Glazing crews set heavy panes by hand or wait for a crane. Both are slow, and hand work injures people. They need a battery-driven, walk-behind vacuum glass lifting robot that one operator can use to take a sheet of glass, steel or stone from a rack or the floor, carry it, stand it up, turn it and set it in its frame. It works outdoors in rain and indoors on firm floors, and nothing may prop it from beneath the sheet.

We expect to sell 100 a year. The maker is a mid-sized machine builder with cutting, forming, welding, machining and coating. It buys castings, forgings, extrusions, plastics, rubber, electronics, drives and hydraulics from ordinary suppliers.

| Need | Target or limit |
|---|---|
| Safe load | 300 kg, sheets of 2.0 x 1.1 m and larger |
| Middle of an upright sheet | from 0.7 m or lower to 1.9 m or higher |
| Full raise | within 20 s |
| Sheet attitude | flat on the floor to upright, and 3° past it |
| Turning in its own plane | full circle, locked every 45° |
| Fine setting, machine standing | 250 mm forward, 60 mm each side |
| After any single vacuum failure | holds twice the load (EN 13155), at 60 kPa and friction 0.5 |
| Stability, worst position | restoring moment 1.5 times tipping moment |
| Empty passage | opening 1.2 m wide, 2.4 m high; hoist 2.4 m deep |
| Mass | 1,400 kg at most |
| Travel | 3.5 km/h; 5 % ramp with load drawn in |
| Work per charge | 4 h; charges from 110 or 230 V |
| Works cost | €12,000 |

The designer's answer:

## What the load does to the machine

The sheet weighs 300 × 9.81 = 2,943 N. It hangs ahead of the front wheels, so tipping and the moment in the lifting gear govern, not the weight itself. Upright, at full reach, the sheet stands 980 mm ahead of the front axle. Part-way down it swings out to 1,162 mm, and that is the load case I use: 300 × 1.16 = 349 kg m.

## Lifting straight up without legs under the sheet

| Choice | Taken | Rejected, and why |
|---|---|---|
| Lifting gear | Vertical mast | A 1.5 m hinged arm needs ±32° for 1.6 m of lift. The sheet drifts 230 mm and must be levelled all the way |
| Balance | Ballast at the rear | Straddle legs would stand under a sheet on the floor |
| Mast | One stage, 2,130 mm high | Two stages are lower, but the 2.4 m opening doesn't ask for it |
| Lift drive | 800 mm cylinder with 2:1 chains | A direct cylinder needs 1,600 mm of stroke and stands over 3.2 m when out |
| Turning | By hand, with a latch | A geared motor costs money and saves one short push |

Ten 30 mm ballast plates (about 145 kg, 1.2 m behind the axle), the batteries (116 kg at 0.66 m) and the drive unit (45 kg at 1.2 m) give about 304 kg m. The chassis supplies the rest. I estimate that 490 kg would tip the machine at the worst tilt.

## Keeping hold with half the vacuum gone

Each pad measures 400 x 300 mm and seals 0.093 m², so it pulls 5.6 kN at 60 kPa. Six pads in two rows of three hold 34 kN. The question is how to split them between two circuits.

One row per circuit fails: the sheet hangs 350 mm off that row and peels at about 1.6 times the load. I give each circuit the middle pad of one row and both outer pads of the other, so that its triangle encloses the load.

- **Flat:** the middle pad takes half the load, 5,598 / 1,471 = 3.8 times.
- **Upright, on edge:** the offset puts 0.38 of the load on one pad, 2,799 / 1,118 = 2.5 times.
- **Part-way down, on edge:** pull and slip add up on that pad, 5,598 / (2,943 × √(0.76² + 0.5²)) = 2.1 times. Crosswise, with a third of the slip on that pad, it is 2.3. This case sets the pads' size: 250 mm high, they would hold only 1.7 and 1.8 times.

Each circuit has its own pump, reservoir, check valve and battery-backed alarm. A stop button never vents the pads.

## From the floor to upright

The tilt pin lies 350 mm below the hub and 245 mm behind the pad face. With the carriage down, the pin is 245 mm above the floor, so the pads just reach it when they face down.

Head and bracket weigh about 136 kg. Flat, they and the sheet need 1.50 kN m on a lever of 110 mm, or 13.6 kN. The rod side of a 63/35 cylinder gives 2,155 mm² × 12 MPa = 25.9 kN. A counterbalance valve holds it.

The head turns on a hollow spindle in two tapered roller bearings, 32010. A 12 mm plunger locks it in eight holes, and a drag screw steadies it while the plunger is out.

## Lift, reach and side shift

| Axis | Need | Provided at 12 MPa |
|---|---|---|
| Lift | 641 kg moving = 6.3 kN | 1,963 mm² × 12 MPa / 2 = 11.8 kN |
| Reach, 300 mm | slide drag, (26 + 21) kN × 0.2 = 9.4 kN | 17.7 kN in, 23.6 kN out |
| Shift, ±75 mm | bush friction, 2 × 18 kN × 0.2 = 7.2 kN | 9.2 kN and 15 kN |
| Travel | 760 N on 5 %, loaded, plus rolling drag | 150 N m / 0.125 m = 1,200 N |

- **Chains:** 33 kN each against 3.1 kN, ten times.
- **Sheave bearings:** each carries 6.3 kN at the safe load and 11.8 kN at relief pressure. A 6205 is rated at 7.8 kN static, so each chain sheave runs on a sealed double-row 3205, rated at about 14 kN.
- **Mast rollers:** they stand 290 mm apart. The 6.2 kN m at full reach puts 21 kN on each pair, and about 43 MPa of overall bending into the 120 x 50 channels. Local bending of their flanges is to be tested.
- **Boom:** a 120 mm square tube slides in a 150 mm one. At full reach 154 mm remain between its bearing points, so the lower pair of acetal pads carries 26 kN at 10 MPa. A steel cage takes their drag.
- **Cross rods:** each 40 mm rod carries 18 kN through two bushes. At full shift its far end takes 6.5 kN, and 6.5 kN × 232 mm / 6,283 mm³ = 240 MPa. That calls for tempered 42CrMo4. The bush bores are flared so that a bent rod doesn't bear on their edges.

A pressure switch at 8 MPa bars lifting and reaching out. The safe load takes 6.4 MPa at rest and 7.1 MPa rising.

## Making a hundred a year

The cost limit rules out dedicated casting patterns and injection tools for the large pieces. Laser-cut plate and stock sections need no tools, so most of the machine is a weldment.

| Pieces | Material | Process and what it asks |
|---|---|---|
| Chassis plates, covers | S235; leg plates and mast base S355 | Laser, some bent; powder-coated |
| Carriage, slider, tilt plates | S355 | Laser; rod and bush seats bored after welding |
| Mast, boom, head frame | S355 | Sawn sections |
| Cross rods, tilt pin | 42CrMo4 | Turned, ground, chromed; plain diameters |
| Chain sheaves | C45 | Turned; groove and seat in one chucking |
| Bushes; wear plugs | Phosphor bronze; acetal | Turned |
| Wear pads | Acetal | Laser-cut, faced to suit the tubes |
| Pad plates | Aluminium 6061-T6 | Laser; seal groove milled |
| Pad seals; mats | Foam; NBR | Moulded; die-cut |
| Hood | ASA | Vacuum-formed with 3° draft; a simple tool suffices |
| Vacuum boxes | DC01, 2 mm | Laser and bend |

The drive unit, cylinders, power unit, valves, pumps, wheels and hand controls are bought.

## Oil, air and current up a moving mast

Four hoses run over sheaves on the crosshead. One pair feeds the tilt cylinder. The other reaches a selector valve that serves either reach or shift, which saves a pair. A coiled cable outside the mast carries power and data to the two vacuum boxes. Coiled air tubes follow reach and tilt.

Three like control boards share one design. The stop buttons act through a relay that cuts the main contactor and every hydraulic coil in the chassis. Two hand releases lower a load without power.

## Building and servicing it

1. Weld and coat the assemblies.
2. Fit wheels and drive unit, then ballast, before anything overhangs.
3. Fit electrics and batteries, then the tiller, then the rear covers.
4. Stand in the lift cylinder, lower the carriage in from the top, and add stops and chains.
5. Fit slider, boom and vacuum boxes, then tilt bracket and head.
6. Add bars, pads, hoses, guard and hood.

The drive unit comes out downward, once the machine has been lifted by its four eyes and set on stands; nobody reaches under it while it hangs. The reach cylinder is unscrewed through a window in the carriage. Shims under the wear plugs take up play.

## Targets against the design

| Target | Verdict |
|---|---|
| 300 kg | To be tested; the cylinders and the sheave bearings have margin |
| Sheet size | Met: pads span 1,720 x 1,000 mm, inside 2.0 x 1.1 m |
| Height | Met: 595 to 2,195 mm; 700 to 1,900 asked |
| Raise | Met by calculation: 16 s at 6 l/min, limit 20 s |
| Attitude | Met crosswise, flat to 5° past upright; missed lengthwise on the floor, where 1.9 m is the limit |
| Turning | Met: full circle, eight positions 45° apart |
| Fine setting | Met: 300 mm against 250; 75 mm each side against 60 |
| Vacuum failure | Met by calculation only for a sheet held within 30 mm of its middle: part-way down 2.1 on edge, with little margin, and 2.3 crosswise; flat 3.8, upright 2.5. At 30 mm off centre the 2.1 falls to 2.0, so the head needs a centring aid, which isn't in the model yet, or larger pads; friction to be tested |
| Stability | Estimated 490 / 300 = 1.63; to be tested |
| Passage | Met: 1,000 mm wide with the head on edge, 2.16 m high, 2.10 m long with the tiller upright and 2.32 m with it at 30° for driving in |
| Mass | Estimated 1,100 to 1,250 kg; to be weighed |
| Speed | Met: 4 km/h against 3.5 with the boom in and the lift low, otherwise 1 km/h |
| Rain | Not shown; lids, glands and seals shed it and water traps guard the vacuum, but a spray test and a grip test on wet sheets are needed |
| 5 % ramp | To be tested; estimated limit 7 % |
| 4 h | To be tested; 5.4 kWh allows at most 1.35 kW on average |
| Supply | Met: 110 to 240 V |
| Cost | Not costed, which must be done from suppliers' prices before release; hand turning, one mast stage, stock sections and shared hoses serve it |

Weak spots:

- Only the rear wheel brakes. With the boom out the ramp limit falls to about 3.5 %.
- A sheet can be laid lengthwise on the floor only with the boom out; otherwise the pads meet the front wheels. Even then its middle lies only 980 mm ahead of the wheel guards, so a 2.0 m sheet held by its middle meets them.
- An empty battery needs at least 14 h at 16 A. The buyer is still to be asked whether that will do; if not, the charger must be larger.

To be done next; the model that follows has none of it yet, and all three hold up its release:

1. Add spring-applied brakes to the front wheels. Work out a torque that holds 5 % with the boom out and doesn't pitch the machine forward.
2. Ask the buyer whether sheets over 1.9 m may be laid crosswise only, and turned once raised.
3. Add a centring aid to the head that keeps the sheet's middle within 30 mm, or enlarge the pads.

design.py (build123d, millimetres) builds the pieces and their assembly, and ends with product, the parts list, where each made piece names the folder of its shop programs. Its other words: bodies: what moves as one, the first standing still; joins: how the copies of a body hold; joints: a tree, each at 0 in the pose drawn; stops: copies that meet at the end of a range; loops: pins that close a linkage; couples: gears, screws, belts and cables; rolls: how it runs on the floor; springs: their two ends; cables: drawn only; order: each copy with the way it comes from, and how far; show: about six seconds of the product at work; along: threaded on before the wire is fixed; carries: the load of its use; yearly: how many are made in a year; spec: the ratings, loads, sizes and flows of such a product; drives: what moves each axis; tools: tool points with their payload. Part 1 of 5:

FILE: design.py
"""Vacuum glass lifting robot: a counterbalanced walk-behind mast with a six-pad head, 300 kg safe load."""

import math
from functools import cache

from build123d import *

# The origin lies on the floor under the middle of the front axle; the machine faces -y.

# ---------------------------------------------------------------- axes, and where they stand
LIFT_STROKE, LIFT = 1600, 1240
SHIFT_STROKE, SHIFT = 150, -72
REACH_STROKE = 300
TILT_BACK, TILT_DOWN, TILT = -5, 90, 13
STEER_LOCK, TILLER_SWING = 90, 90
PAD_FLOAT = 8
PAYLOAD_KG = 300
PAYLOAD_N = round(9.81 * PAYLOAD_KG)

# ---------------------------------------------------------------- stock and threads
SHEET, SKIN, LIGHT, PLATE, THICK, HEAVY = 2, 3, 6, 10, 15, 20
SHIM = 1.5  # under each wear plug; picked from 0 to 3 at assembly, to leave 0.4 of play in the boom and 1.4 in the mast
PITCH = {3: 0.5, 4: 0.7, 5: 0.8, 6: 1, 8: 1.25, 10: 1.5, 12: 1.75, 14: 2, 16: 2, 20: 2.5}
CLEAR = {3: 3.4, 4: 4.5, 5: 5.5, 6: 6.6, 8: 9, 10: 11, 12: 13.5, 14: 15.5, 16: 17.5}
G14, G14_PITCH = 13.16, 1.337  # ISO 228 G1/4
G18, G18_PITCH = 9.73, 0.907  # ISO 228 G1/8
PG16, PG16_PITCH = 22.5, 1.411  # DIN 40430
BEARING_GRIP, CUP_GRIP = 0.012, 0.04  # ISO 286: M7 bores for ball bearings and k6 stubs for rollers; P7 bores for tapered cups
DRILL_POINT = 0.3  # of the diameter, at 118 degrees

# ---------------------------------------------------------------- chassis
HALF_WIDTH = 430
INSIDE = HALF_WIDTH - PLATE
SKIRT_Z, LEG_Z = 55, 180
FLOOR_Z = LEG_Z + THICK
LEG_X = 345
LEG_NOSE_Y, LEG_COVER_Y = -100, 68
FRONT_Y, BULKHEAD_Y, CORNER_Y = 490, 1040, 1250
REAR_Y, REAR_R = 1360, 90
WALL_Z, REAR_Z = 758, 660
SHOULDER_Y, SHOULDER_Z = 720, 875
HOSE_PORT, HOSE_PORT_D = (-347, 625), 70
CABLE_PORT, CABLE_PORT_D = (215, 565), 60
FLOOR_VENTS, FLOOR_VENT_D = [(50 * k - 125, 900) for k in range(6)], 30  # air enters the battery bay here, and water leaves
WALL_VENTS, WALL_VENT = [(25 * k - 390, 710) for k in range(9)], (10, 60)
HOOD_VENTS, HOOD_VENT_D = [(40 * k - 360, 835) for k in range(4)], 10  # for the batteries' gas
EARTH_AT, BOND_AT, LEDGE_L = [(330, 570), (330, 610)], (335, 1110), 400
LOCK_WASHER, LUG_T, LUG_L, LUG_BARREL_D = (6.4, 11, 0.7), 0.8, 16, 4  # DIN 6798 and DIN 46234, for M6
WHEEL_D, WHEEL_W, TRACK = 200, 80, 820
WHEEL_CORE_D = 160
GUARD_R, GUARD_X, GUARD_W, GUARD_FROM, GUARD_TO = 116, 350, 98, 31, 129
AXLE_D, AXLE_HEAD, AXLE_JOURNAL, AXLE_L, AXLE_THREAD = 25, (36, 6), 87, 110, 20
B6205 = (25, 52, 15)  # ISO 15: bore, outside, width
SPACER_BORE, SPACER_D, SPACER_L, SLEEVE_L = 25.2, 33, 10, 25
CRANE_EYE, CRANE_HOLE_D, CRANE_FRONT_X, CRANE_REAR = (56, 64), 26, 205, (300, 600)  # for slings and lashings

HOOD_WALL, HOOD_DRAFT, HOOD_EDGE_R = 3, 3, 22
HOOD_HALF = INSIDE - 1
HOOD_FOOT_Z, HOOD_LIP_Z, HOOD_CREST_Y, HOOD_Z = WALL_Z + 0.5, 797, 700, 915
HOOD_SCREWS, WELL_NUT_D = [(650, 778), (980, 778)], 12.7
SIDE_SCREWS = [(780, 577 + 55 * k) for k in range(3)]
COVER_SCREWS = [*[(s * (HALF_WIDTH - PLATE / 2), y) for s in (-1, 1) for y in (1100, 1200)],
                *[(s * 200, REAR_Y - PLATE / 2) for s in (-1, 1)]]
PANEL_D = 22  # IEC 60947-5-1 panel hole
DIAL_D = 52
STOP_AT, KEY_AT, METER_AT, INLET_AT, TILLER_LEAD_AT = (250, 1270), (-190, 1280), (-290, 1230), (320, 1170), (140, 1120)
SEAM_SEAL, SEAM_SEAL_Y = (20, 70, 2), (1086, 1315)

# ---------------------------------------------------------------- drive, ballast and tiller
STEER_Y, DRIVE_WHEEL_D, DRIVE_WHEEL_W = 1195, 250, 70
WELL_D, DECK_Z, DECK_HALF, DECK_BORE, DECK_CHEEK_X = 280, 290, 165, 192, 145
RING_PCD, RING_SCREWS = 220, 6
MOTOR_D, MOTOR_TOP, BRAKE_D, BRAKE_TOP, BRAKE_PCD = 170, 560, 130, 670, 104
STEERING_SEAL = (126, 146, 8)  # free: it is stretched over the brake housing, and its lip presses on the covers
MOTOR_STUDS = [(77, a) for a in (-115, -90, -65)]  # radius and angle
CASTOR_AT, CASTOR_D, CASTOR_TRAIL, CASTOR_HOLES = (280, 1200), 100, 40, (80, 60)
CASTOR_PIVOT, CASTOR_SWING, CASTOR_STOP_R = (-25, 75), 8, 40  # each wheel gives 9, so that the drive wheel keeps its load
CASTOR_SPRING_AT, CASTOR_SPRING = (108, 66), (21, 26, 70)
BALLAST_X, BALLAST_T, BALLAST_COUNT, BALLAST_GAP = 177, 30, 5, 12
BALLAST_ROD_L = BALLAST_COUNT * BALLAST_T + 60
BALLAST_RODS = [(270, 1110), (270, 1290)]
FLANGE_D = 180
FORK_TOP = BRAKE_TOP + THICK
TILLER_Y, TILLER_Z = 1330, 770
TILLER_W, TILLER_DEEP, TILLER_WALL, TILLER_TAIL, TILLER_L = 60, 40, 4, 55, 415
TILLER_PIN_D, TILLER_PIN_HEAD, FORK_X = 16, (22, 4), 31
TILLER_GROOVE = (12, 1.35)  # DIN 6799
STRUT_FOOT, STRUT_RISE, STRUT_BOSS_D = (32, -32), 180, 25
SWITCH_AT, SWITCH_D, SWITCH_L = (-34, -25), 12, 45  # faces the arm's tail while the tiller is within its driving angles, 30 to 80
GRIP_W, GRIP_H, GRIP_D, GRIP_SCREW_DROP = 310, 150, 22, 25

# ---------------------------------------------------------------- battery bay
BATTERY, BATTERY_PITCH, BATTERY_Y = (183, 264, 250), 183.5, 655  # the largest case of BCI group GC2
BATTERY_WINDOW = (4 * BATTERY_PITCH + 0.5, BATTERY[1] + 1)
BATTERY_POST_Y, BATTERY_FRAME_W, BATTERY_ROD_X, BATTERY_ROD_L = 100, 14, 390, 310
PUMP_AT, PUMP_HOLES = (-290, 915), (160, 160)
# units on the bulkhead: x, z, width, height, depth; each has two ears
BAY = {"valves": (-70, 600, 150, 170, 110), "traction": (315, 665, 130, 110, 55), "main": (90, 510, 50, 70, 60),
       "pump": (190, 490, 50, 70, 60), "fuse": (325, 500, 80, 30, 35), "charger": (250, 375, 230, 130, 70), "relay": (45, 400, 45, 100, 110),
       "isolator": (-135, 722, 56, 60, 60)}
ISOLATOR_KNOB = (34, 30)  # stands out behind the bulkhead, before the operator
OVERLOAD_DEPTH, OVERLOAD_H = 35, 70
EAR = 9
BOARD, BOARD_T, BOARD_HOLES, BOARD_LIFT = (130, 90), 1.6, (120, 80), 10
BOARD_AT = (130, 665)
# The board's sockets: supply, two bus ports and four inputs along its upper edge, eight outputs along its lower.
SUPPLY_X, BUS_X, INPUT_X, OUTPUT_X = -49, (-32, -13), (4, 18.5, 33, 47.5), [12 * k - 42 for k in range(8)]
SHIELD_W, SHIELD_H, SHIELD_DEEP, SHIELD_FOOT = 150, 108, 40, 18

# ---------------------------------------------------------------- mast
MAST_X, MAST_Y, MAST_TOP = 305, 230, 2130  # outer face, middle, top
CHANNEL_W, CHANNEL_H, CHANNEL_WALL = 120, 50, 12
BASE_Y0, BASE_Y1 = 140, 300
BASE_DRAIN, BASE_DRAIN_D = (-100, 190), 20
BASE_Z = SKIRT_Z + HEAVY
FOOT_Y, FOOT_W = 210, 100
STRUT_Y, STRUT_Z, STRUT_H = 180, 675, 80
TIE_Y, TIE_FRONT_Y, TIE_H, TIE_R, TIE_PLAY = 335, 200, 80, 15, 0.1
TIE_Z = (1020, 2050)
TIE_CLIP, HOSE_CLIP_Y, HOSE_CLIP_Z = (240, 10), (185, 240), 1620
CLIP_T, CLIP_TAB = 1.5, 17  # DIN 3016: band, and screw to cable
CABLE_BRACKET, CABLE_BRACKET_HOLE = (105, 30), 78  # holds the coiled mast cable out beside upright and carriage
CABLE_BRACKET_AT = [(175, 2115), (70, 1610)]  # y and z: on the mast, on the carriage
SENSE_L, SENSE_GAP = 35, 3  # the M12 switches of lift and reach
SWITCH_BRACKET, SWITCH_SLOT, SWITCH_BRACKET_R = (50, 50), (24, 12.5), 15  # the slot sets where a lift switch trips
LIFT_SWITCH_Z = (445, 2080)  # they see the left roller cheek up to 300 of lift, and from 5 under the top
STOP_BLOCK, STOP_HOLE_PITCH = (20, 70, 30), 40
RAM_Y, RAM_D, RAM_BORE, RAM_ROD_D, RAM_TOP, RAM_SPIGOT_D = 250, 63, 50, 35, 1110, 30
U_BOLT_D = 12
U_BOLT_X = (RAM_D + U_BOLT_D) / 2
SHEAVE_Z, SHEAVE_R = 1790, 60
CHAIN_X, CHAIN_D, HOSE_X, HOSE_D = 72, 14, (103, 133), 12
CHAIN_SHEAVE_W, CHAIN_SHEAVE_D, CHAIN_GROOVE_W = 32, 136, 17
B3205, SHEAVE_SPACER_L = (25, 52, 20.6), 7.2  # bore, outside, width
BORE_GROOVE_D, BORE_GROOVE_W = 55, 2.15  # DIN 472, 52 mm bore
HOSE_SHEAVE_W, HOSE_SHEAVE_D, HOSE_GROOVE_W = 56, 140, 18
CROSSHEAD_HALF = CHAIN_X - B3205[2] / 2 - SHEAVE_SPACER_L
CROSSHEAD_DEEP, CROSSHEAD_H, CROSSHEAD_DROP, CROSSHEAD_SOCKET = 50, 75, 45, 20
HOSE_SHEAVE_X = CHAIN_X + B3205[2] / 2 + SHEAVE_SPACER_L + 0.5
SHEAVE_AXLE_HALF = HOSE_SHEAVE_X + HOSE_SHEAVE_W + 6
CLIP_GROOVE_D, CLIP_GROOVE_W = 23.9, 1.3  # DIN 471, 25 mm shaft
ANCHOR_X, ANCHOR_L, ANCHOR_DEEP, ANCHOR_H = 52, 100, 50, 70
ANCHOR_TAKE_UP = 25  # of each anchor bolt, for the chain's stretch
ANCHOR_Z = (985, 1430)  # on the mast, on the carriage
ADJUSTER_D, ADJUSTER_BORE, ADJUSTER_CONE_D, ADJUSTER_NUT = 14, 6, 10, (19, 6)  # BS 5200: G1/4 with a cone of 60 degrees
HOSE_TAKE_UP, HOSE_END_THREAD, HOSE_END_L = 8, 11, 45  # each way, at each end of each hose over the mast
GUARD_BAR_X, GUARD_BAR_W = 270, 30
MESH_Z, MESH_CELLS, MESH_PITCH, MESH_WIRE = 1070, (15, 45), (37, 18), 2.5
PENDANT, PENDANT_Y, PENDANT_Z, PENDANT_BOOT = (60, 55, 255), 265, 1013, 55
HOLSTER_W, HOLSTER_H, HOLSTER_DRAIN_D, HOLSTER_SLOT = 70, 85, 20, (66, 20)

# ---------------------------------------------------------------- carriage and side shift
CARRIAGE_HALF, CARRIAGE_Z0, CARRIAGE_Z1 = 280, 1370, 1850
CARRIAGE_Y, CARRIAGE_FRONT_Y = 150, 65
CARRIAGE_WINDOW, CARRIAGE_WINDOW_Z = (280, 150), 1595  # the reach cylinder passes through it, and is unscrewed through it
CHEEK_X, CHEEK_BACK = 230, MAST_Y + 40
TILT_CLIPS_AT = [(-161, 1830), (-198, 1830)]  # the tilt hoses arch freely from these clips behind the carriage plate
ROLLER_Z, ROLLER = (1400, 1690), (35, 95.5, 24)
STUB_D, STUB_L, STUB_SPIGOT_D = 46, 11.5, 40
PLUG_D, PLUG_T, PLUG_PEG_D, PLUG_PEG_L = 40, 5.3, 16, 7
ROD_D, ROD_Y, ROD_Z, ROD_PLAY = 40, 100, (1450, 1765), 0.2
KEEPER_D, END_THREAD = 50, 22
GUIDE_D, GUIDE_L, BUSH_D, BUSH_L, BUSH_FLANGE = 60, 252, 46, 30, (55, 4)
BUSH_GRIP, BUSH_PLAY = 0.08, 0.3  # pressing takes 0.07 of the play
BUSH_FLARE = (0.3, 10)  # the bore widens toward each end, so that a rod can slope 0.015 in it
SLIDER_X, SLIDER_BOSS_R, SLIDER_FRONT_Y = 95, 46, -200
SHIFT_Z, SHIFT_D, SHIFT_BORE, SHIFT_ROD_D, SHIFT_L = 1690, 50, 40, 25, 235
SHIFT_SHOULDER, SHIFT_FLOAT = 16, 3  # the rod's end floats, so that the cross rods can bend under load
SELECTOR_X, SELECTOR_Y, SELECTOR_HOLES = 115, 105, 56

# ---------------------------------------------------------------- boom and tilt
BOOM_Z, OUTER_W, INNER_W, BOOM_WALL = 1565, 150, 120, 8
OUTER_Y0, OUTER_Y1, INNER_Y1 = -371, 131, 127
NOSE_Y, NOSE_H = -375, 140
COLLAR_Y, MOUTH_COLLAR_Y, COLLAR_H, CAP_H = -180, -320, 200, 170
COLLAR_PLAY = 1.6  # EN 10219 lets the tube be 1.2 wider
WEAR_PAD, WEAR_PAD_R, WEAR_PAD_PLAY = (45, 30), 4, 0.4
WEAR_PAD_T = PLUG_T + SHIM  # faced to suit the tubes, like the plugs' shims
CAGE, CAGE_T, CAGE_BAR, CAGE_RIB = (116, 84), 4, 8, 10  # on each wall inside the mouth; its bars take the drag of two wear pads
CAGE_SCREW_Y, CAGE_SCREW_X = -300, (-40, 0, 40)
WEAR_PAD_X, WEAR_PAD_Y = (CAGE_RIB + WEAR_PAD[0]) / 2, OUTER_Y0 + CAGE_BAR + WEAR_PAD[1] / 2
PLUG_Y, PLUG_X = 106, 24
REACH_D, REACH_BORE, REACH_ROD_D, REACH_L, REACH_FLANGE, REACH_HOLES = 60, 50, 25, 420, (110, 80, 20), (86, 50)
REACH_FLOAT, REACH_END, REACH_SHOULDER = 4, (40, 12), 25  # the rod's end floats each way, so that the boom can droop
REACH_SWITCH_Y, REACH_SWITCH_RISE = 80, 35  # in the left wall, above the wear plug's track; sees the inner boom during the first 45 of its stroke
REACH_SWITCH_WAY_D = 30  # for a socket spanner
PIN_Y, PIN_Z = -435, 1485
HORN_X, HORN_EYE, HORN_JIG_HOLES = 80, (280, 415), [(10, 90), (140, 295)]  # from the tilt pin
LEVER_R, LEVER_ANGLE = 160, 90
LEVER = (LEVER_R * math.cos(math.radians(LEVER_ANGLE)), LEVER_R * math.sin(math.radians(LEVER_ANGLE)))
TILT_CHEEK_X, TILT_BOSS_R = 55, 43
PIVOT_L = 2 * (HORN_X - BUSH_FLANGE[1]) - 1
EYE_PIN_D, EYE_PIN_HEAD = 25, (32, 4)
TILT_D, TILT_BORE, TILT_ROD_D, TILT_L, TILT_EYE_D = 73, 63, 35, 330, 44
TILT_PORTS = [(s * 15, TILT_D / 2 + 26, 75) for s in (1, -1)]
PIN_DEPTH, PIN_DROP = 245, 350  # the tilt pin behind the pad face and under the hub: facing down, the pads reach the floor
SENSOR_DROP, SENSOR_HOLES = 95, 44

# ---------------------------------------------------------------- head; depths count back from the pad face
TUBE, TUBE_WALL = 60, 4
FRAME_DEPTH = 95
FRAME_BACK = FRAME_DEPTH + TUBE / 2
RAIL_Z, RAIL_HALF, RUNG_X = 170, 615, (170, 480)
WINDOW = 2 * RAIL_Z - TUBE
COLUMN, ROW = 660, 350
BAR_HALF = 497
ARM_L = BAR_HALF - RAIL_Z - TUBE / 2
EXTENSION_W, EXTENSION_L, EXTENSION_STEP, LOCK_X = 50, 400, 100, 560
EXTENSION_PLAY, RAIL_SCREW_X = (TUBE - EXTENSION_W) / 2 - TUBE_WALL, 590  # a set screw presses each extension onto its rail's front wall
CLAMP, CLAMP_HOLES, LOCK_HOLE_D, VENT_D = (100, 94), (70, 70), 10.5, 10
DOWEL_D, DOWEL_L = 10, 20
TUBE_WAY_D, TEE_ARM, TEE_AT, TEE_LEAN = 14, 18, (-98, 14), 18
RAIL_CLIP_X = 190  # between the hub and the extensions' ends
INDEX_R, INDEX_COUNT, INDEX_D, INDEX_HOLE_D, PLUNGER_PULL = 110, 8, 12, 13, 20
PLUNGER_D, PLUNGER_BOSS_D, PLUNGER_GAP, PLUNGER_TURN = 20, 36, 2, 180
DRAG_R, DRAG_D, DRAG_TURN = 128, 16, 180  # the screw that brakes the frame while the plunger is out
TUBE_HOLES = [(-88, 115), (88, -115)]
SPINDLE_NOSE_D, SPINDLE_NOSE, SPINDLE_BORE = 58, 96, 24
SPINDLE_FLANGE, SPINDLE_LAND_D, SPINDLE_END = (120, 10), 60, 236
B32010 = (50, 80, 20)  # ISO 355: bore, outside, width
BEARING_DEPTHS = (150, 200)
HUB_FRONT, HUB_BACK, HUB_D, HUB_FLANGE_D, HUB_SHOULDER_D = 138, 240, 105, 152, 72
TILT_PLATE_DEPTH, TILT_PLATE_Z = 152, (-180, 140)
HUB_PCD, HUB_ANGLES, UNION_PCD = 128, (60, 120, 240, 300), 92
HUB_SINK_D = 18.2  # ISO 10642 M8
UNION_END, HUB_PORT_DEPTH, HUB_PORT_ANGLE = 298, 84, 28
PAD, PAD_R = (400, 300), 75
PAD_FACE = 12
SEAL_INSET, SEAL_W, SEAL_SEAT, SEAL_SQUEEZE = 4, 14, 6, 5
MAT_T = 6  # the sheet lands on the mat when the seal has given a third of its height
PORT_AT, MAT_PORT_D, MAT_INSET = (75, -76), 23, SEAL_INSET + SEAL_W + 3
STUD_PITCH, STUD_D, STUD_AF, STUD_THREAD, STUD_IN, STUD_OUT = 120, 16, 19, 12, 14.8, 20
STUD_RELIEF = 2.7
STUD_SWAY_D = 22  # in the rear wall, so that each pad swivels 3 degrees
SPRING_D, SPRING_WIRE, SPRING_FREE, SPRING_COILS = 30, 3, 48, 4
PAD_BACK = PAD_FACE + THICK
SPRING_L = FRAME_DEPTH - TUBE / 2 - PAD_BACK

# ---------------------------------------------------------------- vacuum boxes
BOX_W, BOX_L, BOX_H, BOX_LIP = 160, 262, 260, 20
BOX_Y, BOX_Z = -151, 1560
BOX_SCREWS = [(y, z) for y in (-25, 100) for z in (-70, 70)]
BOX_COVER_SCREWS = [(y, z * (BOX_H / 2 - 12)) for y in (-100, 100) for z in (-1, 1)]
BOX_UNIT_X, BOX_UNIT_PITCH = 104, 110
BOX_PORT_X, BOX_PORT_PITCH, BOX_PORT_D = 44, 70, 16.5
GAUGE_AT, CLINCH_D, CLINCH_NUT_D, BOX_END_HOLE_D = (30, 0), 4.2, 5.4, 22.7
ALARM, ALARM_Y, ALARM_PITCH = (70, 40, 26), -45, 50
LID_W, LID_LIP = 170, 15
STRIP, STRIP_Y, STRIP_HOLES = (22, 66, 16), 92, 78  # the terminal strip

UP, DOWN, LEFT, RIGHT, FRONT, REAR = (0, 0, 1), (0, 0, -1), (-1, 0, 0), (1, 0, 0), (0, -1, 0), (0, 1, 0)
SIDES = (-1, 1)
ON_BASE = (Align.CENTER, Align.CENTER, Align.MIN)


# ================================================================ features that many pieces share
def outline(*corners, mode=Mode.ADD):
    """A polygon through corners (x, y), each rounded if it has a radius as its third number."""
    with BuildSketch() as sketch:
        Polygon(*[c[:2] for c in corners], align=None)
        for x, y, radius in [c for c in corners if len(c) == 3]:
            fillet(sketch.vertices().sort_by_distance((x, y, 0))[0], radius)
    add(sketch.sketch, mode=mode)


def block(x0, x1, y0, y1, z0, z1, mode=Mode.ADD):
    with Locations((x0, y0, z0)):
        Box(x1 - x0, y1 - y0, z1 - z0, align=Align.MIN, mode=mode)


def round_bar(d, z0, z1, at=(0, 0), mode=Mode.ADD):
    with Locations((*at, z0)):
        Cylinder(d / 2, z1 - z0, align=ON_BASE, mode=mode)


def bar_from(start, way, d, length, mode=Mode.ADD):
    with Locations(Plane(start, z_dir=way)):
        Cylinder(d / 2, length, align=ON_BASE, mode=mode)


def hexagon(af, z0, z1):
    with BuildSketch(Plane.XY.offset(z0)) as sketch:
        RegularPolygon(af / 2, 6, major_radius=False)
    extrude(sketch.sketch, z1 - z0)


def holes(d, points):
    """Round holes in the sketch at hand."""
    with Locations(*points):
        Circle(d / 2, mode=Mode.SUBTRACT)


def blind_hole(mouth, way, d, depth):
    """A drilled hole that ends in the drill's point."""
    bar_from(mouth, way, d, depth, Mode.SUBTRACT)
    with Locations(Plane(Vector(mouth) + Vector(way) * depth, z_dir=way)):
        Cone(d / 2, 0, DRILL_POINT * d, align=ON_BASE, mode=Mode.SUBTRACT)


def tapped_hole(mouth, way, d, depth):
    """A blind metric thread, drilled three pitches deeper."""
    blind_hole(mouth, way, d - PITCH[d], depth + 3 * PITCH[d])
    bar_from(mouth, way, d, depth, Mode.SUBTRACT)


def turned(*profile):
    """Revolves a half section of (diameter, z) about Z."""
    with BuildSketch(Plane.XZ) as sketch:
        Polygon(*[(d / 2, z) for d, z in profile], align=None)
    revolve(sketch.sketch, Axis.Z)


def box_tube(w, h, wall, z0, z1):
    """EN 10219 hollow section along Z."""
    with BuildSketch(Plane.XY.offset(z0)) as sketch:
        RectangleRounded(w, h, 2 * wall)
        RectangleRounded(w - 2 * wall, h - 2 * wall, wall, mode=Mode.SUBTRACT)
    extrude(sketch.sketch, z1 - z0)


def folded(middle, t, radius, z0, z1):
    """Sheet of thickness t along the middle line, bent at each corner over that inner radius."""
    with BuildSketch(Plane.XY.offset(z0)) as sketch:
        with BuildLine():
            FilletPolyline(*middle, radius=radius + t / 2)
        trace(line_width=t)
    extrude(sketch.sketch, z1 - z0, dir=UP)


def u_shape(half, open_y, back_y):
    return [(-half, open_y), (-half, back_y), (half, back_y), (half, open_y)]


def grid(pitch, centre=(0, 0)):
    return [(centre[0] + i * pitch[0] / 2, centre[1] + j * pitch[1] / 2) for i in SIDES for j in SIDES]


def polar(r, degrees, centre=(0, 0)):
    return centre[0] + r * math.cos(math.radians(degrees)), centre[1] + r * math.sin(math.radians(degrees))


def circle_of(pcd, count, start=0, centre=(0, 0)):
    return [polar(pcd / 2, start + 360 * k / count, centre) for k in range(count)]


def ears(unit):
    x, z, w, _, _ = BAY[unit]
    return [(x + s * (w / 2 + EAR), z) for s in SIDES]


RING_HOLES = circle_of(RING_PCD, RING_SCREWS, 30)
BRAKE_HOLES = circle_of(BRAKE_PCD, 4, 0)
CASTOR_SCREWS = [p for s in SIDES for p in grid(CASTOR_HOLES, (s * CASTOR_AT[0], CASTOR_AT[1]))]
BALLAST_HOLES = [(s * x, y) for s in SIDES for x, y in BALLAST_RODS]
BATTERY_RODS = [(s * BATTERY_ROD_X, BATTERY_Y) for s in SIDES]
BAY_SCREWS = [p for unit in BAY for p in ears(unit)]
SHIELD_SCREWS = [(BOARD_AT[0] + s * (SHIELD_W + SHIELD_FOOT) / 2, BOARD_AT[1]) for s in SIDES]
STOP_Z = ROLLER_Z[1] + LIFT_STROKE - LIFT + ROLLER[1] / 2 + STOP_BLOCK[2] / 2
HUB_HOLES = [polar(HUB_PCD / 2, a) for a in HUB_ANGLES]
UNION_HOLES = circle_of(UNION_PCD, 4, 45)
STUD_Z = [ROW + s * STUD_PITCH / 2 for s in SIDES]


# ================================================================ chassis; plates lie flat, drawn from the front axle
@cache
def make_leg_plate():
    axle = (0, WHEEL_D / 2)
    with BuildPart() as part:
        with BuildSketch():
            outline((0, SKIRT_Z), (BULKHEAD_Y, SKIRT_Z), (BULKHEAD_Y, LEG_Z), (0, LEG_Z))
            with Locations(axle):
                Circle(GUARD_R)
            outline((LEG_NOSE_Y, SKIRT_Z, 20), (BULKHEAD_Y, SKIRT_Z), (BULKHEAD_Y, LEG_Z), (LEG_NOSE_Y, LEG_Z), mode=Mode.INTERSECT)
            holes(AXLE_D, [axle])
        extrude(amount=HEAVY)
    return part.part


@cache
def make_leg_cover():
    with BuildPart() as part:
        block(0, INSIDE - LEG_X, LEG_COVER_Y, FRONT_Y, 0, PLATE)
    return part.part


@cache
def make_side_plate():
    step_y, top = BULKHEAD_Y + PLATE, LEG_Z + PLATE
    with BuildPart() as part:
        with BuildSketch():
            outline((LEG_COVER_Y, SKIRT_Z), (CORNER_Y, SKIRT_Z), (CORNER_Y, REAR_Z), (step_y, REAR_Z), (step_y, SHOULDER_Z, 30),
                    (SHOULDER_Y, SHOULDER_Z, 120), (FRONT_Y, WALL_Z), (FRONT_Y, top), (LEG_COVER_Y, top))
            holes(WHEEL_D + 20, [(0, WHEEL_D / 2)])
            holes(CLEAR[6], HOOD_SCREWS + SIDE_SCREWS)
        extrude(amount=PLATE)
        for y in [y for x, y in COVER_SCREWS if x > INSIDE]:
            tapped_hole((y, REAR_Z, PLATE / 2), FRONT, 5, 12)
    return part.part


@cache
def make_wheel_guard():
    with BuildPart() as part:
        with BuildSketch(Plane.XZ):
            outline((GUARD_R, 0), (GUARD_R + LIGHT, 0), (GUARD_R + LIGHT, GUARD_W), (GUARD_R, GUARD_W))
        revolve(axis=Axis.Z, revolution_arc=GUARD_TO - GUARD_FROM)
    return part.part


@cache
def make_front_wall():
    with BuildPart() as part:
        with BuildSketch():
            outline((-INSIDE, LEG_Z), (INSIDE, LEG_Z), (INSIDE, WALL_Z), (-INSIDE, WALL_Z))
            holes(HOSE_PORT_D, [HOSE_PORT])
        extrude(amount=PLATE)
    return part.part


@cache
def make_floor_plate():
    front, rear, r = FRONT_Y + PLATE, REAR_Y - PLATE, REAR_R - PLATE
    with BuildPart() as part:
        with BuildSketch():
            outline((-INSIDE, front), (INSIDE, front), (INSIDE, rear, r), (-INSIDE, rear, r))
            holes(WELL_D, [(0, STEER_Y)])
            holes(CLEAR[16], BALLAST_HOLES)
            holes(CLEAR[10], BATTERY_RODS)
            holes(10, CASTOR_SCREWS)
            holes(8, grid(PUMP_HOLES, PUMP_AT))
            holes(FLOOR_VENT_D, FLOOR_VENTS)
        extrude(amount=THICK)
    return part.part


@cache
def make_bulkhead():
    with BuildPart() as part:
        with BuildSketch():
            outline((-INSIDE, FLOOR_Z), (INSIDE, FLOOR_Z), (INSIDE, WALL_Z), (-INSIDE, WALL_Z))
            holes(CABLE_PORT_D, [CABLE_PORT])
            holes(ISOLATOR_KNOB[0] + 1, [BAY["isolator"][:2]])
            holes(6, [*BAY_SCREWS, *SHIELD_SCREWS, *EARTH_AT])
            holes(3, grid(BOARD_HOLES, BOARD_AT))
            with Locations(*WALL_VENTS):
                SlotOverall(WALL_VENT[1], WALL_VENT[0], rotation=90, mode=Mode.SUBTRACT)
        extrude(amount=PLATE)
    return part.part


@cache
def make_cover_ledge():
    with BuildPart() as part:
        Box(PLATE, HEAVY, LEDGE_L)
    return part.part


REAR_WALL_FOLD = (u_shape(HALF_WIDTH - PLATE / 2, CORNER_Y, REAR_Y - PLATE / 2), PLATE, REAR_R - PLATE, SKIRT_Z, REAR_Z)


@cache
def make_rear_wall():
    with BuildPart() as part:
        folded(*REAR_WALL_FOLD)
        for point in [p for p in COVER_SCREWS if p[1] > CORNER_Y]:
            tapped_hole((*point, REAR_Z), DOWN, 5, 12)
    return part.part


@cache
def make_deck_cheek():
    with BuildPart() as part:
        block(BULKHEAD_Y + PLATE, REAR_Y - PLATE, FLOOR_Z, DECK_Z, 0, PLATE)
    return part.part


@cache
def make_drive_deck():
    with BuildPart() as part:
        with BuildSketch():
            with Locations((0, (BULKHEAD_Y + REAR_Y) / 2 - STEER_Y)):
                Rectangle(2 * DECK_HALF, REAR_Y - BULKHEAD_Y - 2 * PLATE)
            holes(DECK_BORE, [(0, 0)])
            holes(CLEAR[8], RING_HOLES)
        extrude(amount=THICK)
    return part.part


def rear_cover(s):
    """One half; it slides out from under the steering flange with the tiller in place."""
    front, seam = BULKHEAD_Y + PLATE + 1, s * 0.5
    corners = [(seam, front), (s * HALF_WIDTH, front, 3), (s * HALF_WIDTH, REAR_Y, REAR_R), (seam, REAR_Y)]
    with BuildPart() as part:
        with BuildSketch():
            outline(*corners[::s])
            holes(BRAKE_D + 6, [(0, STEER_Y)])
            holes(PANEL_D + 0.3, [STOP_AT, KEY_AT, INLET_AT])
            holes(DIAL_D + 0.3, [METER_AT])
            holes(BOX_PORT_D, [TILLER_LEAD_AT])
            holes(CLEAR[5], COVER_SCREWS)
            holes(CLEAR[6], [BOND_AT])
        extrude(amount=SKIN)
    return part.part


@cache
def make_left_rear_cover():
    return rear_cover(-1)


@cache
def make_right_rear_cover():
    return rear_cover(1)


def hood_form(inset, skirt=0):
    """The hood's solid form, or what is left of it that far inside; the skirt is trimmed off after forming."""
    rise, lean = HOOD_Z - HOOD_FOOT_Z, math.tan(math.radians(HOOD_DRAFT))
    front, rear, half = FRONT_Y + inset, BULKHEAD_Y + PLATE - inset, HOOD_HALF - inset
    lip, top, flare = HOOD_LIP_Z - HOOD_FOOT_Z - inset * 0.6, rise - inset, lean * skirt
    with BuildPart() as form:
        with BuildSketch(Plane.YZ):
            outline((front - flare, -skirt), (rear + flare, -skirt), (rear - lean * top, top, 70 - inset), (HOOD_CREST_Y + inset * 0.25, top, 140 - inset),
                    (front + lean * lip, lip, 36 - inset))
        extrude(amount=HALF_WIDTH, both=True)
        with BuildSketch(Plane.XZ):
            outline((-half - flare, -skirt), (half + flare, -skirt), (half - lean * 2 * rise, 2 * rise), (lean * 2 * rise - half, 2 * rise))
        extrude(amount=-2 * REAR_Y, mode=Mode.INTERSECT)
        flanks = [form.faces().sort_by(Axis.X)[k] for k in (0, -1)]
        fillet([e for flank in flanks for e in flank.edges() if e.center().Z > 1], HOOD_EDGE_R - inset)
    return form.part


@cache
def make_hood():
    with BuildPart() as part:
        add(hood_form(0))
        add(hood_form(HOOD_WALL), mode=Mode.SUBTRACT)
        for y, z in HOOD_SCREWS:
            bar_from((-HALF_WIDTH, y, z - HOOD_FOOT_Z), RIGHT, WELL_NUT_D, 2 * HALF_WIDTH, Mode.SUBTRACT)
        for x, z in HOOD_VENTS:
            bar_from((x, BULKHEAD_Y + PLATE, z - HOOD_FOOT_Z), FRONT, HOOD_VENT_D, HEAVY, Mode.SUBTRACT)
    return part.part


@cache
def make_crane_eye():
    out, base = CRANE_EYE
    with BuildPart() as part:
        with BuildSketch():
            outline((0, -base / 2), (out, -out / 2, CRANE_HOLE_D), (out, out / 2, CRANE_HOLE_D), (0, base / 2))
            holes(CRANE_HOLE_D, [(out / 2, 0)])
        extrude(amount=THICK)
    return part.part


@cache
def make_ballast_plate():
    x1, y0, y1 = INSIDE - BALLAST_GAP, BULKHEAD_Y + PLATE + BALLAST_GAP, REAR_Y - PLATE - BALLAST_GAP
    with BuildPart() as part:
        with BuildSketch():
            outline((BALLAST_X, y0, 15), (x1, y0, 15), (x1, y1, REAR_R - PLATE), (BALLAST_X, y1, 15))
            holes(CLEAR[16], BALLAST_RODS)
        extrude(amount=BALLAST_T)
    return part.part


@cache
def make_battery_frame():
    w, l = BATTERY_WINDOW
    with BuildPart() as part:
        with BuildSketch():
            RectangleRounded(w + 2 * BATTERY_FRAME_W, l + 2 * BATTERY_FRAME_W, BATTERY_FRAME_W)
            RectangleRounded(w, l, 3, mode=Mode.SUBTRACT)
        extrude(amount=LIGHT)
    return part.part


@cache
def make_battery_clamp():
    with BuildPart() as part:
        with BuildSketch():
            RectangleRounded(2 * BATTERY_ROD_X + 36, 60, 8)
            holes(CLEAR[10], [(s * BATTERY_ROD_X, 0) for s in SIDES])
        extrude(amount=PLATE)
    return part.part


SHIELD_HALF = SHIELD_W / 2 + SHIELD_FOOT
SHIELD_FOLD = ([(-SHIELD_HALF, SHEET / 2), *u_shape((SHIELD_W - SHEET) / 2, SHEET / 2, SHIELD_DEEP - SHEET / 2), (SHIELD_HALF, SHEET / 2)],
               SHEET, SHEET, -SHIELD_H / 2, SHIELD_H / 2)


@cache
def make_board_cover():
    with BuildPart() as part:
        folded(*SHIELD_FOLD)
        for x, _ in SHIELD_SCREWS:
            bar_from((x - BOARD_AT[0], 0, 0), REAR, CLEAR[6], SHEET, Mode.SUBTRACT)
    return part.part


@cache
def make_control_board():
    with BuildPart() as part:
        with BuildSketch():
            Rectangle(*BOARD)
            holes(3.2, grid(BOARD_HOLES))
        extrude(amount=BOARD_T)
    return part.part


@cache
def make_stub_axle():
    head_af, head_t = AXLE_HEAD
    relief = AXLE_THREAD - 2.4
    with BuildPart() as part:
        turned((0, 0), (AXLE_D, 0), (AXLE_D, AXLE_JOURNAL - 4), (AXLE_D - 2, AXLE_JOURNAL - 3),
               (relief, AXLE_JOURNAL - 3), (relief, AXLE_JOURNAL), (AXLE_THREAD, AXLE_JOURNAL), (AXLE_THREAD, AXLE_L - 1.2), (relief, AXLE_L), (0, AXLE_L))
        hexagon(head_af, -head_t, 0)
    return part.part


def spacer_ring(length):
    with BuildPart() as part:
        round_bar(SPACER_D, 0, length)
        round_bar(SPACER_BORE, 0, length, mode=Mode.SUBTRACT)
    return part.part


@cache
def make_bearing_spacer():
    return spacer_ring(SPACER_L)


@cache
def make_bearing_sleeve():
    return spacer_ring(SLEEVE_L)


@cache
def make_sheave_spacer():
    return spacer_ring(SHEAVE_SPACER_L)


# ================================================================ tiller
@cache
def make_steering_flange():
    with BuildPart() as part:
        with BuildSketch():
            Circle(FLANGE_D / 2)
            holes(CLEAR[8], BRAKE_HOLES)
        extrude(amount=THICK)
    return part.part


@cache
def make_fork_cheek():  # about the tiller's pin
    foot, toe, heel = FORK_TOP - TILLER_Z, STEER_Y - TILLER_Y - 70, STEER_Y - TILLER_Y + 80
    with BuildPart() as part:
        with BuildSketch():
            outline((toe, foot), (heel, foot), (42, -60, 20), (52, -20, 20), (20, 48, 25), (-48, 48, 8), (toe, foot + 25, 8))
            holes(TILLER_PIN_D, [(0, 0)])
            holes(8, [STRUT_FOOT])
            holes(SWITCH_D, [SWITCH_AT])
        extrude(amount=PLATE)
    return part.part


@cache
def make_tiller_stop():  # meets the arm when it is upright, and its tail when it is down
    with BuildPart() as part:
        Box(HEAVY, HEAVY, 2 * FORK_X)
    return part.part


@cache
def make_tiller_arm():
    with BuildPart() as part:
        box_tube(TILLER_W, TILLER_DEEP, TILLER_WALL, -TILLER_TAIL, TILLER_L)
        bar_from((-TILLER_W, 0, 0), RIGHT, TILLER_PIN_D + 0.2, 2 * TILLER_W, Mode.SUBTRACT)
        bar_from((0, 0, STRUT_RISE), RIGHT, CLEAR[8], TILLER_W, Mode.SUBTRACT)
        bar_from((-TILLER_W, 0, TILLER_L - GRIP_SCREW_DROP), RIGHT, CLEAR[8], 2 * TILLER_W, Mode.SUBTRACT)
    return part.part


STRUT_BOSS_L = FORK_X + PLATE - TILLER_W / 2


@cache
def make_strut_boss():
    with BuildPart() as part:
        round_bar(STRUT_BOSS_D, 0, STRUT_BOSS_L)
        round_bar(8, 0, STRUT_BOSS_L, mode=Mode.SUBTRACT)
    return part.part


def clevis_pin(d, grip, head, groove):
    """A headed pin with a groove for its clip just past the grip."""
    (head_d, head_t), (groove_d, groove_w) = head, groove
    end = grip + groove_w + 3
    with BuildPart() as part:
        turned((0, -head_t), (head_d - 1, -head_t), (head_d, 0.5 - head_t), (head_d, 0), (d, 0), (d, grip), (groove_d, grip), (groove_d, grip + groove_w),
               (d, grip + groove_w), (d, end - 1), (d - 2, end), (0, end))
    return part.part


PIN_FLOAT = 0.5  # over the width of a welded fork
TILLER_GRIP, LEVER_GRIP, HORN_GRIP = (2 * half + PIN_FLOAT for half in (FORK_X + PLATE, TILT_CHEEK_X + THICK, HORN_X + THICK))


@cache
def make_tiller_pin():
    return clevis_pin(TILLER_PIN_D - 0.05, TILLER_GRIP, TILLER_PIN_HEAD, TILLER_GROOVE)


# ================================================================ mast
@cache
def make_mast_base():
    with BuildPart() as part:
        with BuildSketch():
            outline((-LEG_X, BASE_Y0), (LEG_X, BASE_Y0), (LEG_X, BASE_Y1), (-LEG_X, BASE_Y1))
            holes(RAM_SPIGOT_D + 0.5, [(0, RAM_Y)])
            holes(BASE_DRAIN_D, [BASE_DRAIN])
        extrude(amount=HEAVY)
    return part.part


@cache
def make_mast_upright():
    with BuildPart() as part:
        block(-CHANNEL_W / 2, CHANNEL_W / 2, 0, CHANNEL_H, BASE_Z, MAST_TOP)
        block(CHANNEL_WALL - CHANNEL_W / 2, CHANNEL_W / 2 - CHANNEL_WALL, CHANNEL_WALL, CHANNEL_H, BASE_Z, MAST_TOP, Mode.SUBTRACT)
        for s in SIDES:
            bar_from((s * STOP_HOLE_PITCH / 2, 0, STOP_Z), REAR, CLEAR[8], CHANNEL_WALL, Mode.SUBTRACT)
    return part.part


@cache
def make_mast_foot():
    with BuildPart() as part:
        Box(LEG_X - MAST_X, FOOT_W, LEG_Z + PLATE - BASE_Z, align=ON_BASE)
    return part.part


@cache
def make_mast_strut():
    with BuildPart() as part:
        block(STRUT_Y, FRONT_Y, STRUT_Z, STRUT_Z + STRUT_H, 0, PLATE)
    return part.part


TIE_FOLD = (u_shape(MAST_X + TIE_PLAY + PLATE / 2, TIE_FRONT_Y, TIE_Y + PLATE / 2), PLATE, TIE_R, -TIE_H / 2, TIE_H / 2)


@cache
def make_mast_tie():
    with BuildPart() as part:
        folded(*TIE_FOLD)
        for s in SIDES:
            bar_from((s * U_BOLT_X, TIE_Y, 0), REAR, CLEAR[U_BOLT_D], PLATE, Mode.SUBTRACT)
            bar_from((s * GUARD_BAR_X, TIE_Y, 0), REAR, 8, PLATE, Mode.SUBTRACT)
            bar_from((s * TIE_CLIP[0], TIE_Y, TIE_CLIP[1]), REAR, 6, PLATE, Mode.SUBTRACT)
    return part.part


@cache
def make_cylinder_saddle():
    half = RAM_D / 2 - 8
    with BuildPart() as part:
        with BuildSketch():
            outline((-half, 0), (half, 0), (half, TIE_Y - RAM_Y), (-half, TIE_Y - RAM_Y))
            holes(RAM_D, [(0, 0)])
        extrude(amount=THICK)
    return part.part


@cache
def make_anchor_block():
    with BuildPart() as part:
        block(ANCHOR_X, ANCHOR_X + ANCHOR_L, -ANCHOR_DEEP / 2, ANCHOR_DEEP / 2, 0, ANCHOR_H)
        round_bar(CLEAR[14], 0, ANCHOR_H, (CHAIN_X, 0), Mode.SUBTRACT)
        for x in HOSE_X:
            round_bar(ADJUSTER_D + 0.5, 0, ANCHOR_H, (x, 0), Mode.SUBTRACT)
    return part.part


HOSE_END_Z = ADJUSTER_NUT[1] + HOSE_TAKE_UP  # from the anchor block
ADJUSTER_HALF = ANCHOR_H / 2 + HOSE_END_Z + HOSE_END_THREAD
ADJUSTER_RELIEF, ADJUSTER_ROOT = (ANCHOR_H / 2 - HOSE_TAKE_UP - 4, ANCHOR_H / 2 - HOSE_TAKE_UP - 1), G14 - 2


@cache
def make_hose_adjuster():  # carries the oil through the anchor block; the hose ends seal on its cones
    (a, b), root, end = ADJUSTER_RELIEF, ADJUSTER_ROOT, ADJUSTER_HALF
    cone = (ADJUSTER_CONE_D - ADJUSTER_BORE) / 2 / math.tan(math.radians(30))
    half = [(ADJUSTER_D, a), (root, a), (root, b), (G14, b), (G14, end - 1), (root, end), (ADJUSTER_CONE_D, end), (ADJUSTER_BORE, end - cone)]
    with BuildPart() as part:
        turned(*[(d, -z) for d, z in reversed(half)], *half)
    return part.part


@cache
def make_stop_block():
    deep, w, h = STOP_BLOCK
    with BuildPart() as part:
        with BuildSketch():
            Rectangle(w, h)
            holes(8, [(s * STOP_HOLE_PITCH / 2, 0) for s in SIDES])
        extrude(amount=deep)
    return part.part


@cache
def make_cable_bracket():  # x runs out from its weld
    length, half = CABLE_BRACKET[0], CABLE_BRACKET[1] / 2
    with BuildPart() as part:
        with BuildSketch():
            outline((0, -half), (length, -half, 8), (length, half, 8), (0, half))
            holes(6, [(CABLE_BRACKET_HOLE, 0)])
        extrude(amount=LIGHT)
    return part.part


@cache
def make_switch_bracket():  # about its switch
    (length, h), r = SWITCH_BRACKET, SWITCH_BRACKET_R
    with BuildPart() as part:
        with BuildSketch():
            outline((r - length, -h / 2), (r, -h / 2, r), (r, h / 2, r), (r - length, h / 2))
            SlotOverall(*SWITCH_SLOT, rotation=90, mode=Mode.SUBTRACT)
        extrude(amount=LIGHT)
    return part.part


@cache
def make_guard_bar():
    with BuildPart() as part:
        with BuildSketch():
            with Locations((0, sum(TIE_Z) / 2)):
                RectangleRounded(GUARD_BAR_W, TIE_Z[1] - TIE_Z[0] + 40, 4)
            holes(CLEAR[8], [(0, z) for z in TIE_Z])
        extrude(amount=LIGHT)
    return part.part


@cache
def make_pendant_holster():
    with BuildPart() as part:
        box_tube(HOLSTER_W, HOLSTER_W, SKIN, 0, HOLSTER_H)
        with BuildSketch(Plane.XZ.offset(HOLSTER_W / 2)):
            with Locations((0, HOLSTER_H / 2)):
                SlotOverall(*HOLSTER_SLOT, rotation=90)
        extrude(amount=-SKIN, mode=Mode.SUBTRACT)
    return part.part


@cache
def make_holster_floor():
    with BuildPart() as part:
        with BuildSketch():
            RectangleRounded(HOLSTER_W - 2, HOLSTER_W - 2, 2 * SKIN - 1)
            holes(HOLSTER_DRAIN_D, [(0, 0)])
        extrude(amount=SKIN)
    return part.part

@cache
def make_crosshead():  # about the sheaves' axle
    top = CROSSHEAD_H - CROSSHEAD_DROP
    with BuildPart() as part:
        block(-CROSSHEAD_HALF, CROSSHEAD_HALF, -CROSSHEAD_DEEP / 2, CROSSHEAD_DEEP / 2, -CROSSHEAD_DROP, top)
        bar_from((-CROSSHEAD_HALF, 0, 0), RIGHT, AXLE_D, 2 * CROSSHEAD_HALF, Mode.SUBTRACT)
        blind_hole((0, 0, -CROSSHEAD_DROP), UP, AXLE_D, CROSSHEAD_SOCKET)
        bar_from((0, 0, 0), UP, 8, top, Mode.SUBTRACT)
        bar_from((0, 0, CROSSHEAD_SOCKET / 2 - CROSSHEAD_DROP), REAR, 8, CROSSHEAD_DEEP / 2, Mode.SUBTRACT)
    return part.part


SHEAVE_CLIP_X = HOSE_SHEAVE_X + HOSE_SHEAVE_W + 0.5


@cache
def make_sheave_axle():
    d, a, b, end = AXLE_D, SHEAVE_CLIP_X, SHEAVE_CLIP_X + CLIP_GROOVE_W, SHEAVE_AXLE_HALF
    half = [(d, a), (CLIP_GROOVE_D, a), (CLIP_GROOVE_D, b), (d, b), (d, end - 1), (d - 2, end), (0, end)]
    with BuildPart() as part:
        turned(*[(d, -z) for d, z in reversed(half)], *half)
    return part.part


@cache
def make_chain_sheave():
    w, g, tread = CHAIN_SHEAVE_W / 2, CHAIN_GROOVE_W / 2, 2 * SHEAVE_R - CHAIN_D
    seat, deep, lip = B3205[1] - BEARING_GRIP, B3205[2], B3205[2] / 2 + BORE_GROOVE_W
    with BuildPart() as part:
        turned((seat - 6, -w), (CHAIN_SHEAVE_D - 2, -w), (CHAIN_SHEAVE_D, 1 - w), (CHAIN_SHEAVE_D, -g), (tread, -g), (tread, g), (CHAIN_SHEAVE_D, g),
               (CHAIN_SHEAVE_D, w - 1), (CHAIN_SHEAVE_D - 2, w), (seat + 2, w), (seat, w - 1), (seat, lip), (BORE_GROOVE_D, lip),
               (BORE_GROOVE_D, deep / 2), (seat, deep / 2), (seat, -deep / 2), (seat - 6, -deep / 2))
    return part.part


@cache
def make_hose_sheave():
    bore, tread, g = AXLE_D + 0.3, 2 * SHEAVE_R - HOSE_D, HOSE_GROOVE_W / 2
    grooves = [p for z in [x - HOSE_SHEAVE_X for x in HOSE_X] for p in ((HOSE_SHEAVE_D, z - g), (tread, z - g), (tread, z + g), (HOSE_SHEAVE_D, z + g))]
    with BuildPart() as part:
        turned((bore, 0), (HOSE_SHEAVE_D, 0), *grooves, (HOSE_SHEAVE_D, HOSE_SHEAVE_W), (bore, HOSE_SHEAVE_W))
    return part.part


# ================================================================ carriage
@cache
def make_carriage_plate():
    with BuildPart() as part:
        with BuildSketch():
            outline((-CARRIAGE_HALF, CARRIAGE_Z0), (CARRIAGE_HALF, CARRIAGE_Z0), (CARRIAGE_HALF, CARRIAGE_Z1), (-CARRIAGE_HALF, CARRIAGE_Z1))
            with Locations((0, CARRIAGE_WINDOW_Z)):
                RectangleRounded(*CARRIAGE_WINDOW, 15, mode=Mode.SUBTRACT)
            holes(6, TILT_CLIPS_AT)
        extrude(amount=THICK)
    return part.part


SELECTOR_SCREWS = [(SELECTOR_X + s * SELECTOR_HOLES / 2, SELECTOR_Y) for s in SIDES]


@cache
def make_carriage_bar():
    with BuildPart() as part:
        with BuildSketch():
            outline((-CARRIAGE_HALF, CARRIAGE_FRONT_Y), (CARRIAGE_HALF, CARRIAGE_FRONT_Y), (CARRIAGE_HALF, CARRIAGE_Y), (-CARRIAGE_HALF, CARRIAGE_Y))
            holes(6, SELECTOR_SCREWS)
        extrude(amount=HEAVY)
    return part.part


@cache
def make_carriage_end():
    z0, z1 = CARRIAGE_Z0 + HEAVY, CARRIAGE_Z1 - HEAVY
    with BuildPart() as part:
        with BuildSketch():
            outline((CARRIAGE_FRONT_Y, z0), (CARRIAGE_Y, z0), (CARRIAGE_Y, z1), (CARRIAGE_FRONT_Y, z1))
            holes(ROD_D + ROD_PLAY, [(ROD_Y, z) for z in ROD_Z])
            holes(CLEAR[12], [(ROD_Y, SHIFT_Z)])
        extrude(amount=HEAVY)
    return part.part


@cache
def make_roller_cheek():
    y0, y1, z0, z1 = CARRIAGE_Y + THICK, CHEEK_BACK, ROLLER_Z[0] - 40, ROLLER_Z[1] + 40
    with BuildPart() as part:
        with BuildSketch():
            outline((y0, CARRIAGE_Z0), (MAST_Y - 30, z0, 20), (y1, z0, 35), (y1, z1, 35), (y0, CARRIAGE_Z1 - 30))
            holes(STUB_SPIGOT_D + 0.2, [(MAST_Y, z) for z in ROLLER_Z])
            holes(6, [(y + CLIP_TAB, HOSE_CLIP_Z) for y in HOSE_CLIP_Y])
        extrude(amount=HEAVY)
    return part.part


@cache
def make_roller_stub():
    seat, end, back = ROLLER[0] + BEARING_GRIP, STUB_L + ROLLER[2], 4 - HEAVY
    with BuildPart() as part:
        turned((0, back), (STUB_SPIGOT_D - 2, back), (STUB_SPIGOT_D, back + 1), (STUB_SPIGOT_D, 0), (STUB_D, 0), (STUB_D, STUB_L), (seat, STUB_L),
               (seat, end - 1), (seat - 2, end), (0, end))
        blind_hole((0, 0, end), DOWN, PLUG_PEG_D - 0.3, PLUG_PEG_L + 3)
        bar_from((0, 0, end), DOWN, PLUG_PEG_D, PLUG_PEG_L + 2, Mode.SUBTRACT)
    return part.part


@cache
def make_wear_plug():
    peg = PLUG_PEG_D + 0.1
    with BuildPart() as part:
        turned((0, -PLUG_PEG_L), (peg - 1, -PLUG_PEG_L), (peg, 0.5 - PLUG_PEG_L), (peg, 0), (PLUG_D, 0), (PLUG_D, PLUG_T - 1), (PLUG_D - 2, PLUG_T), (0, PLUG_T))
    return part.part


@cache
def make_plug_shim():
    with BuildPart() as part:
        with BuildSketch():
            Circle(PLUG_D / 2)
            holes(PLUG_PEG_D + 0.5, [(0, 0)])
        extrude(amount=SHIM)
    return part.part


def chromed_shaft(half):
    """A ground and hard-chromed shaft, tapped at both ends for its keepers."""
    with BuildPart() as part:
        turned((0, -half), (ROD_D - 2, -half), (ROD_D, 1 - half), (ROD_D, half - 1), (ROD_D - 2, half), (0, half))
        tapped_hole((0, 0, half), DOWN, 10, END_THREAD)
        tapped_hole((0, 0, -half), UP, 10, END_THREAD)
    return part.part


@cache
def make_cross_rod():
    return chromed_shaft(CARRIAGE_HALF)


@cache
def make_tilt_pin():
    return chromed_shaft(HORN_X + THICK)


@cache
def make_keeper():
    with BuildPart() as part:
        with BuildSketch():
            Circle(KEEPER_D / 2)
            holes(CLEAR[10], [(0, 0)])
        extrude(amount=LIGHT)
    return part.part


BUSH_LAND = (BUSH_FLARE[1] - BUSH_L, BUSH_FLANGE[1] - BUSH_FLARE[1])


@cache
def make_bronze_bush():
    (flange_d, flange_t), bore, d = BUSH_FLANGE, ROD_D + BUSH_PLAY, BUSH_D + BUSH_GRIP
    mouth = bore + BUSH_FLARE[0]
    with BuildPart() as part:
        turned((mouth, -BUSH_L), (d - 1, -BUSH_L), (d, 1 - BUSH_L), (d, 0), (flange_d, 0), (flange_d, flange_t), (mouth + 2, flange_t), (mouth, flange_t - 1),
               (bore, BUSH_LAND[1]), (bore, BUSH_LAND[0]))
    return part.part


def bush_tube(length):
    """Tube with a seat for a bronze bush at each end, bored after welding; a nipple feeds grease to the room between them."""
    bore, half, seat = ROD_D + 3, length / 2, length / 2 - BUSH_L - 1
    end = [(bore, seat), (BUSH_D, seat), (BUSH_D, half - 0.5), (BUSH_D + 1, half), (GUIDE_D, half)]
    with BuildPart() as part:
        turned(*end, *[(d, -z) for d, z in reversed(end)])
        bar_from((0, 0, 0), LEFT, 6, GUIDE_D, Mode.SUBTRACT)
    return part.part


@cache
def make_guide_tube():
    return bush_tube(GUIDE_L)


@cache
def make_pivot_tube():
    return bush_tube(PIVOT_L)


# ================================================================ slider and boom
def slider_cheek(cylinder_hole):
    low, high, rear = ROD_Z[0] - SLIDER_BOSS_R, ROD_Z[1] + SLIDER_BOSS_R, ROD_Y + SLIDER_BOSS_R
    with BuildPart() as part:
        with BuildSketch():
            outline((rear, low, 35), (rear, high, 35), (ROD_Y - 25, high, 35), (-20, BOOM_Z + COLLAR_H / 2 + 10, 60), (SLIDER_FRONT_Y, BOOM_Z + COLLAR_H / 2 + 10, 10),
                    (SLIDER_FRONT_Y, BOOM_Z - COLLAR_H / 2 - 10, 10), (ROD_Y - 30, low, 60))
            holes(GUIDE_D + 0.3, [(ROD_Y, z) for z in ROD_Z])
            holes(cylinder_hole, [(ROD_Y, SHIFT_Z)])
            holes(8, [(BOX_Y + y, BOX_Z + z) for y, z in BOX_SCREWS])
        extrude(amount=THICK)
    return part.part


@cache
def make_left_slider_cheek():  # the side shift cylinder passes through it, and the reach switch is set through it
    with BuildPart() as part:
        add(slider_cheek(SHIFT_D + 4))
        round_bar(REACH_SWITCH_WAY_D, 0, THICK, (REACH_SWITCH_Y, BOOM_Z + REACH_SWITCH_RISE), Mode.SUBTRACT)
    return part.part


@cache
def make_right_slider_cheek():  # the side shift rod floats on a shoulder screw in it
    return slider_cheek(SHIFT_SHOULDER + SHIFT_FLOAT)


@cache
def make_boom_collar():  # the tube lies on its window's lower edge
    with BuildPart() as part:
        with BuildSketch():
            Rectangle(2 * SLIDER_X, COLLAR_H)
            with Locations((0, COLLAR_PLAY / 2)):
                RectangleRounded(OUTER_W + COLLAR_PLAY, OUTER_W + COLLAR_PLAY, 2 * BOOM_WALL, mode=Mode.SUBTRACT)
        extrude(amount=THICK)
    return part.part


@cache
def make_boom_cap():
    with BuildPart() as part:
        with BuildSketch():
            Rectangle(2 * SLIDER_X, CAP_H)
            holes(REACH_D + 1, [(0, 0)])
            holes(10, grid(REACH_HOLES))
        extrude(amount=THICK)
    return part.part


WALLS = (0, 90, 180, 270)
CAGE_SCREWS = [(a, u) for a in WALLS for u in CAGE_SCREW_X]  # wall, place across it
PLUG_SEATS = [(0, 0), (180, 0), *[(a, s * PLUG_X) for a in (90, 270) for s in SIDES]]


def on_wall(angle, across, half, along):
    """The plane on a square tube's wall, z outward, for a tube along Z."""
    return Plane(Rot(0, 0, angle) * Plane((half, across, along), x_dir=(0, 1, 0), z_dir=RIGHT).location)


REACH_SWITCH_SEAT = on_wall(180, -REACH_SWITCH_RISE, OUTER_W / 2, -REACH_SWITCH_Y)
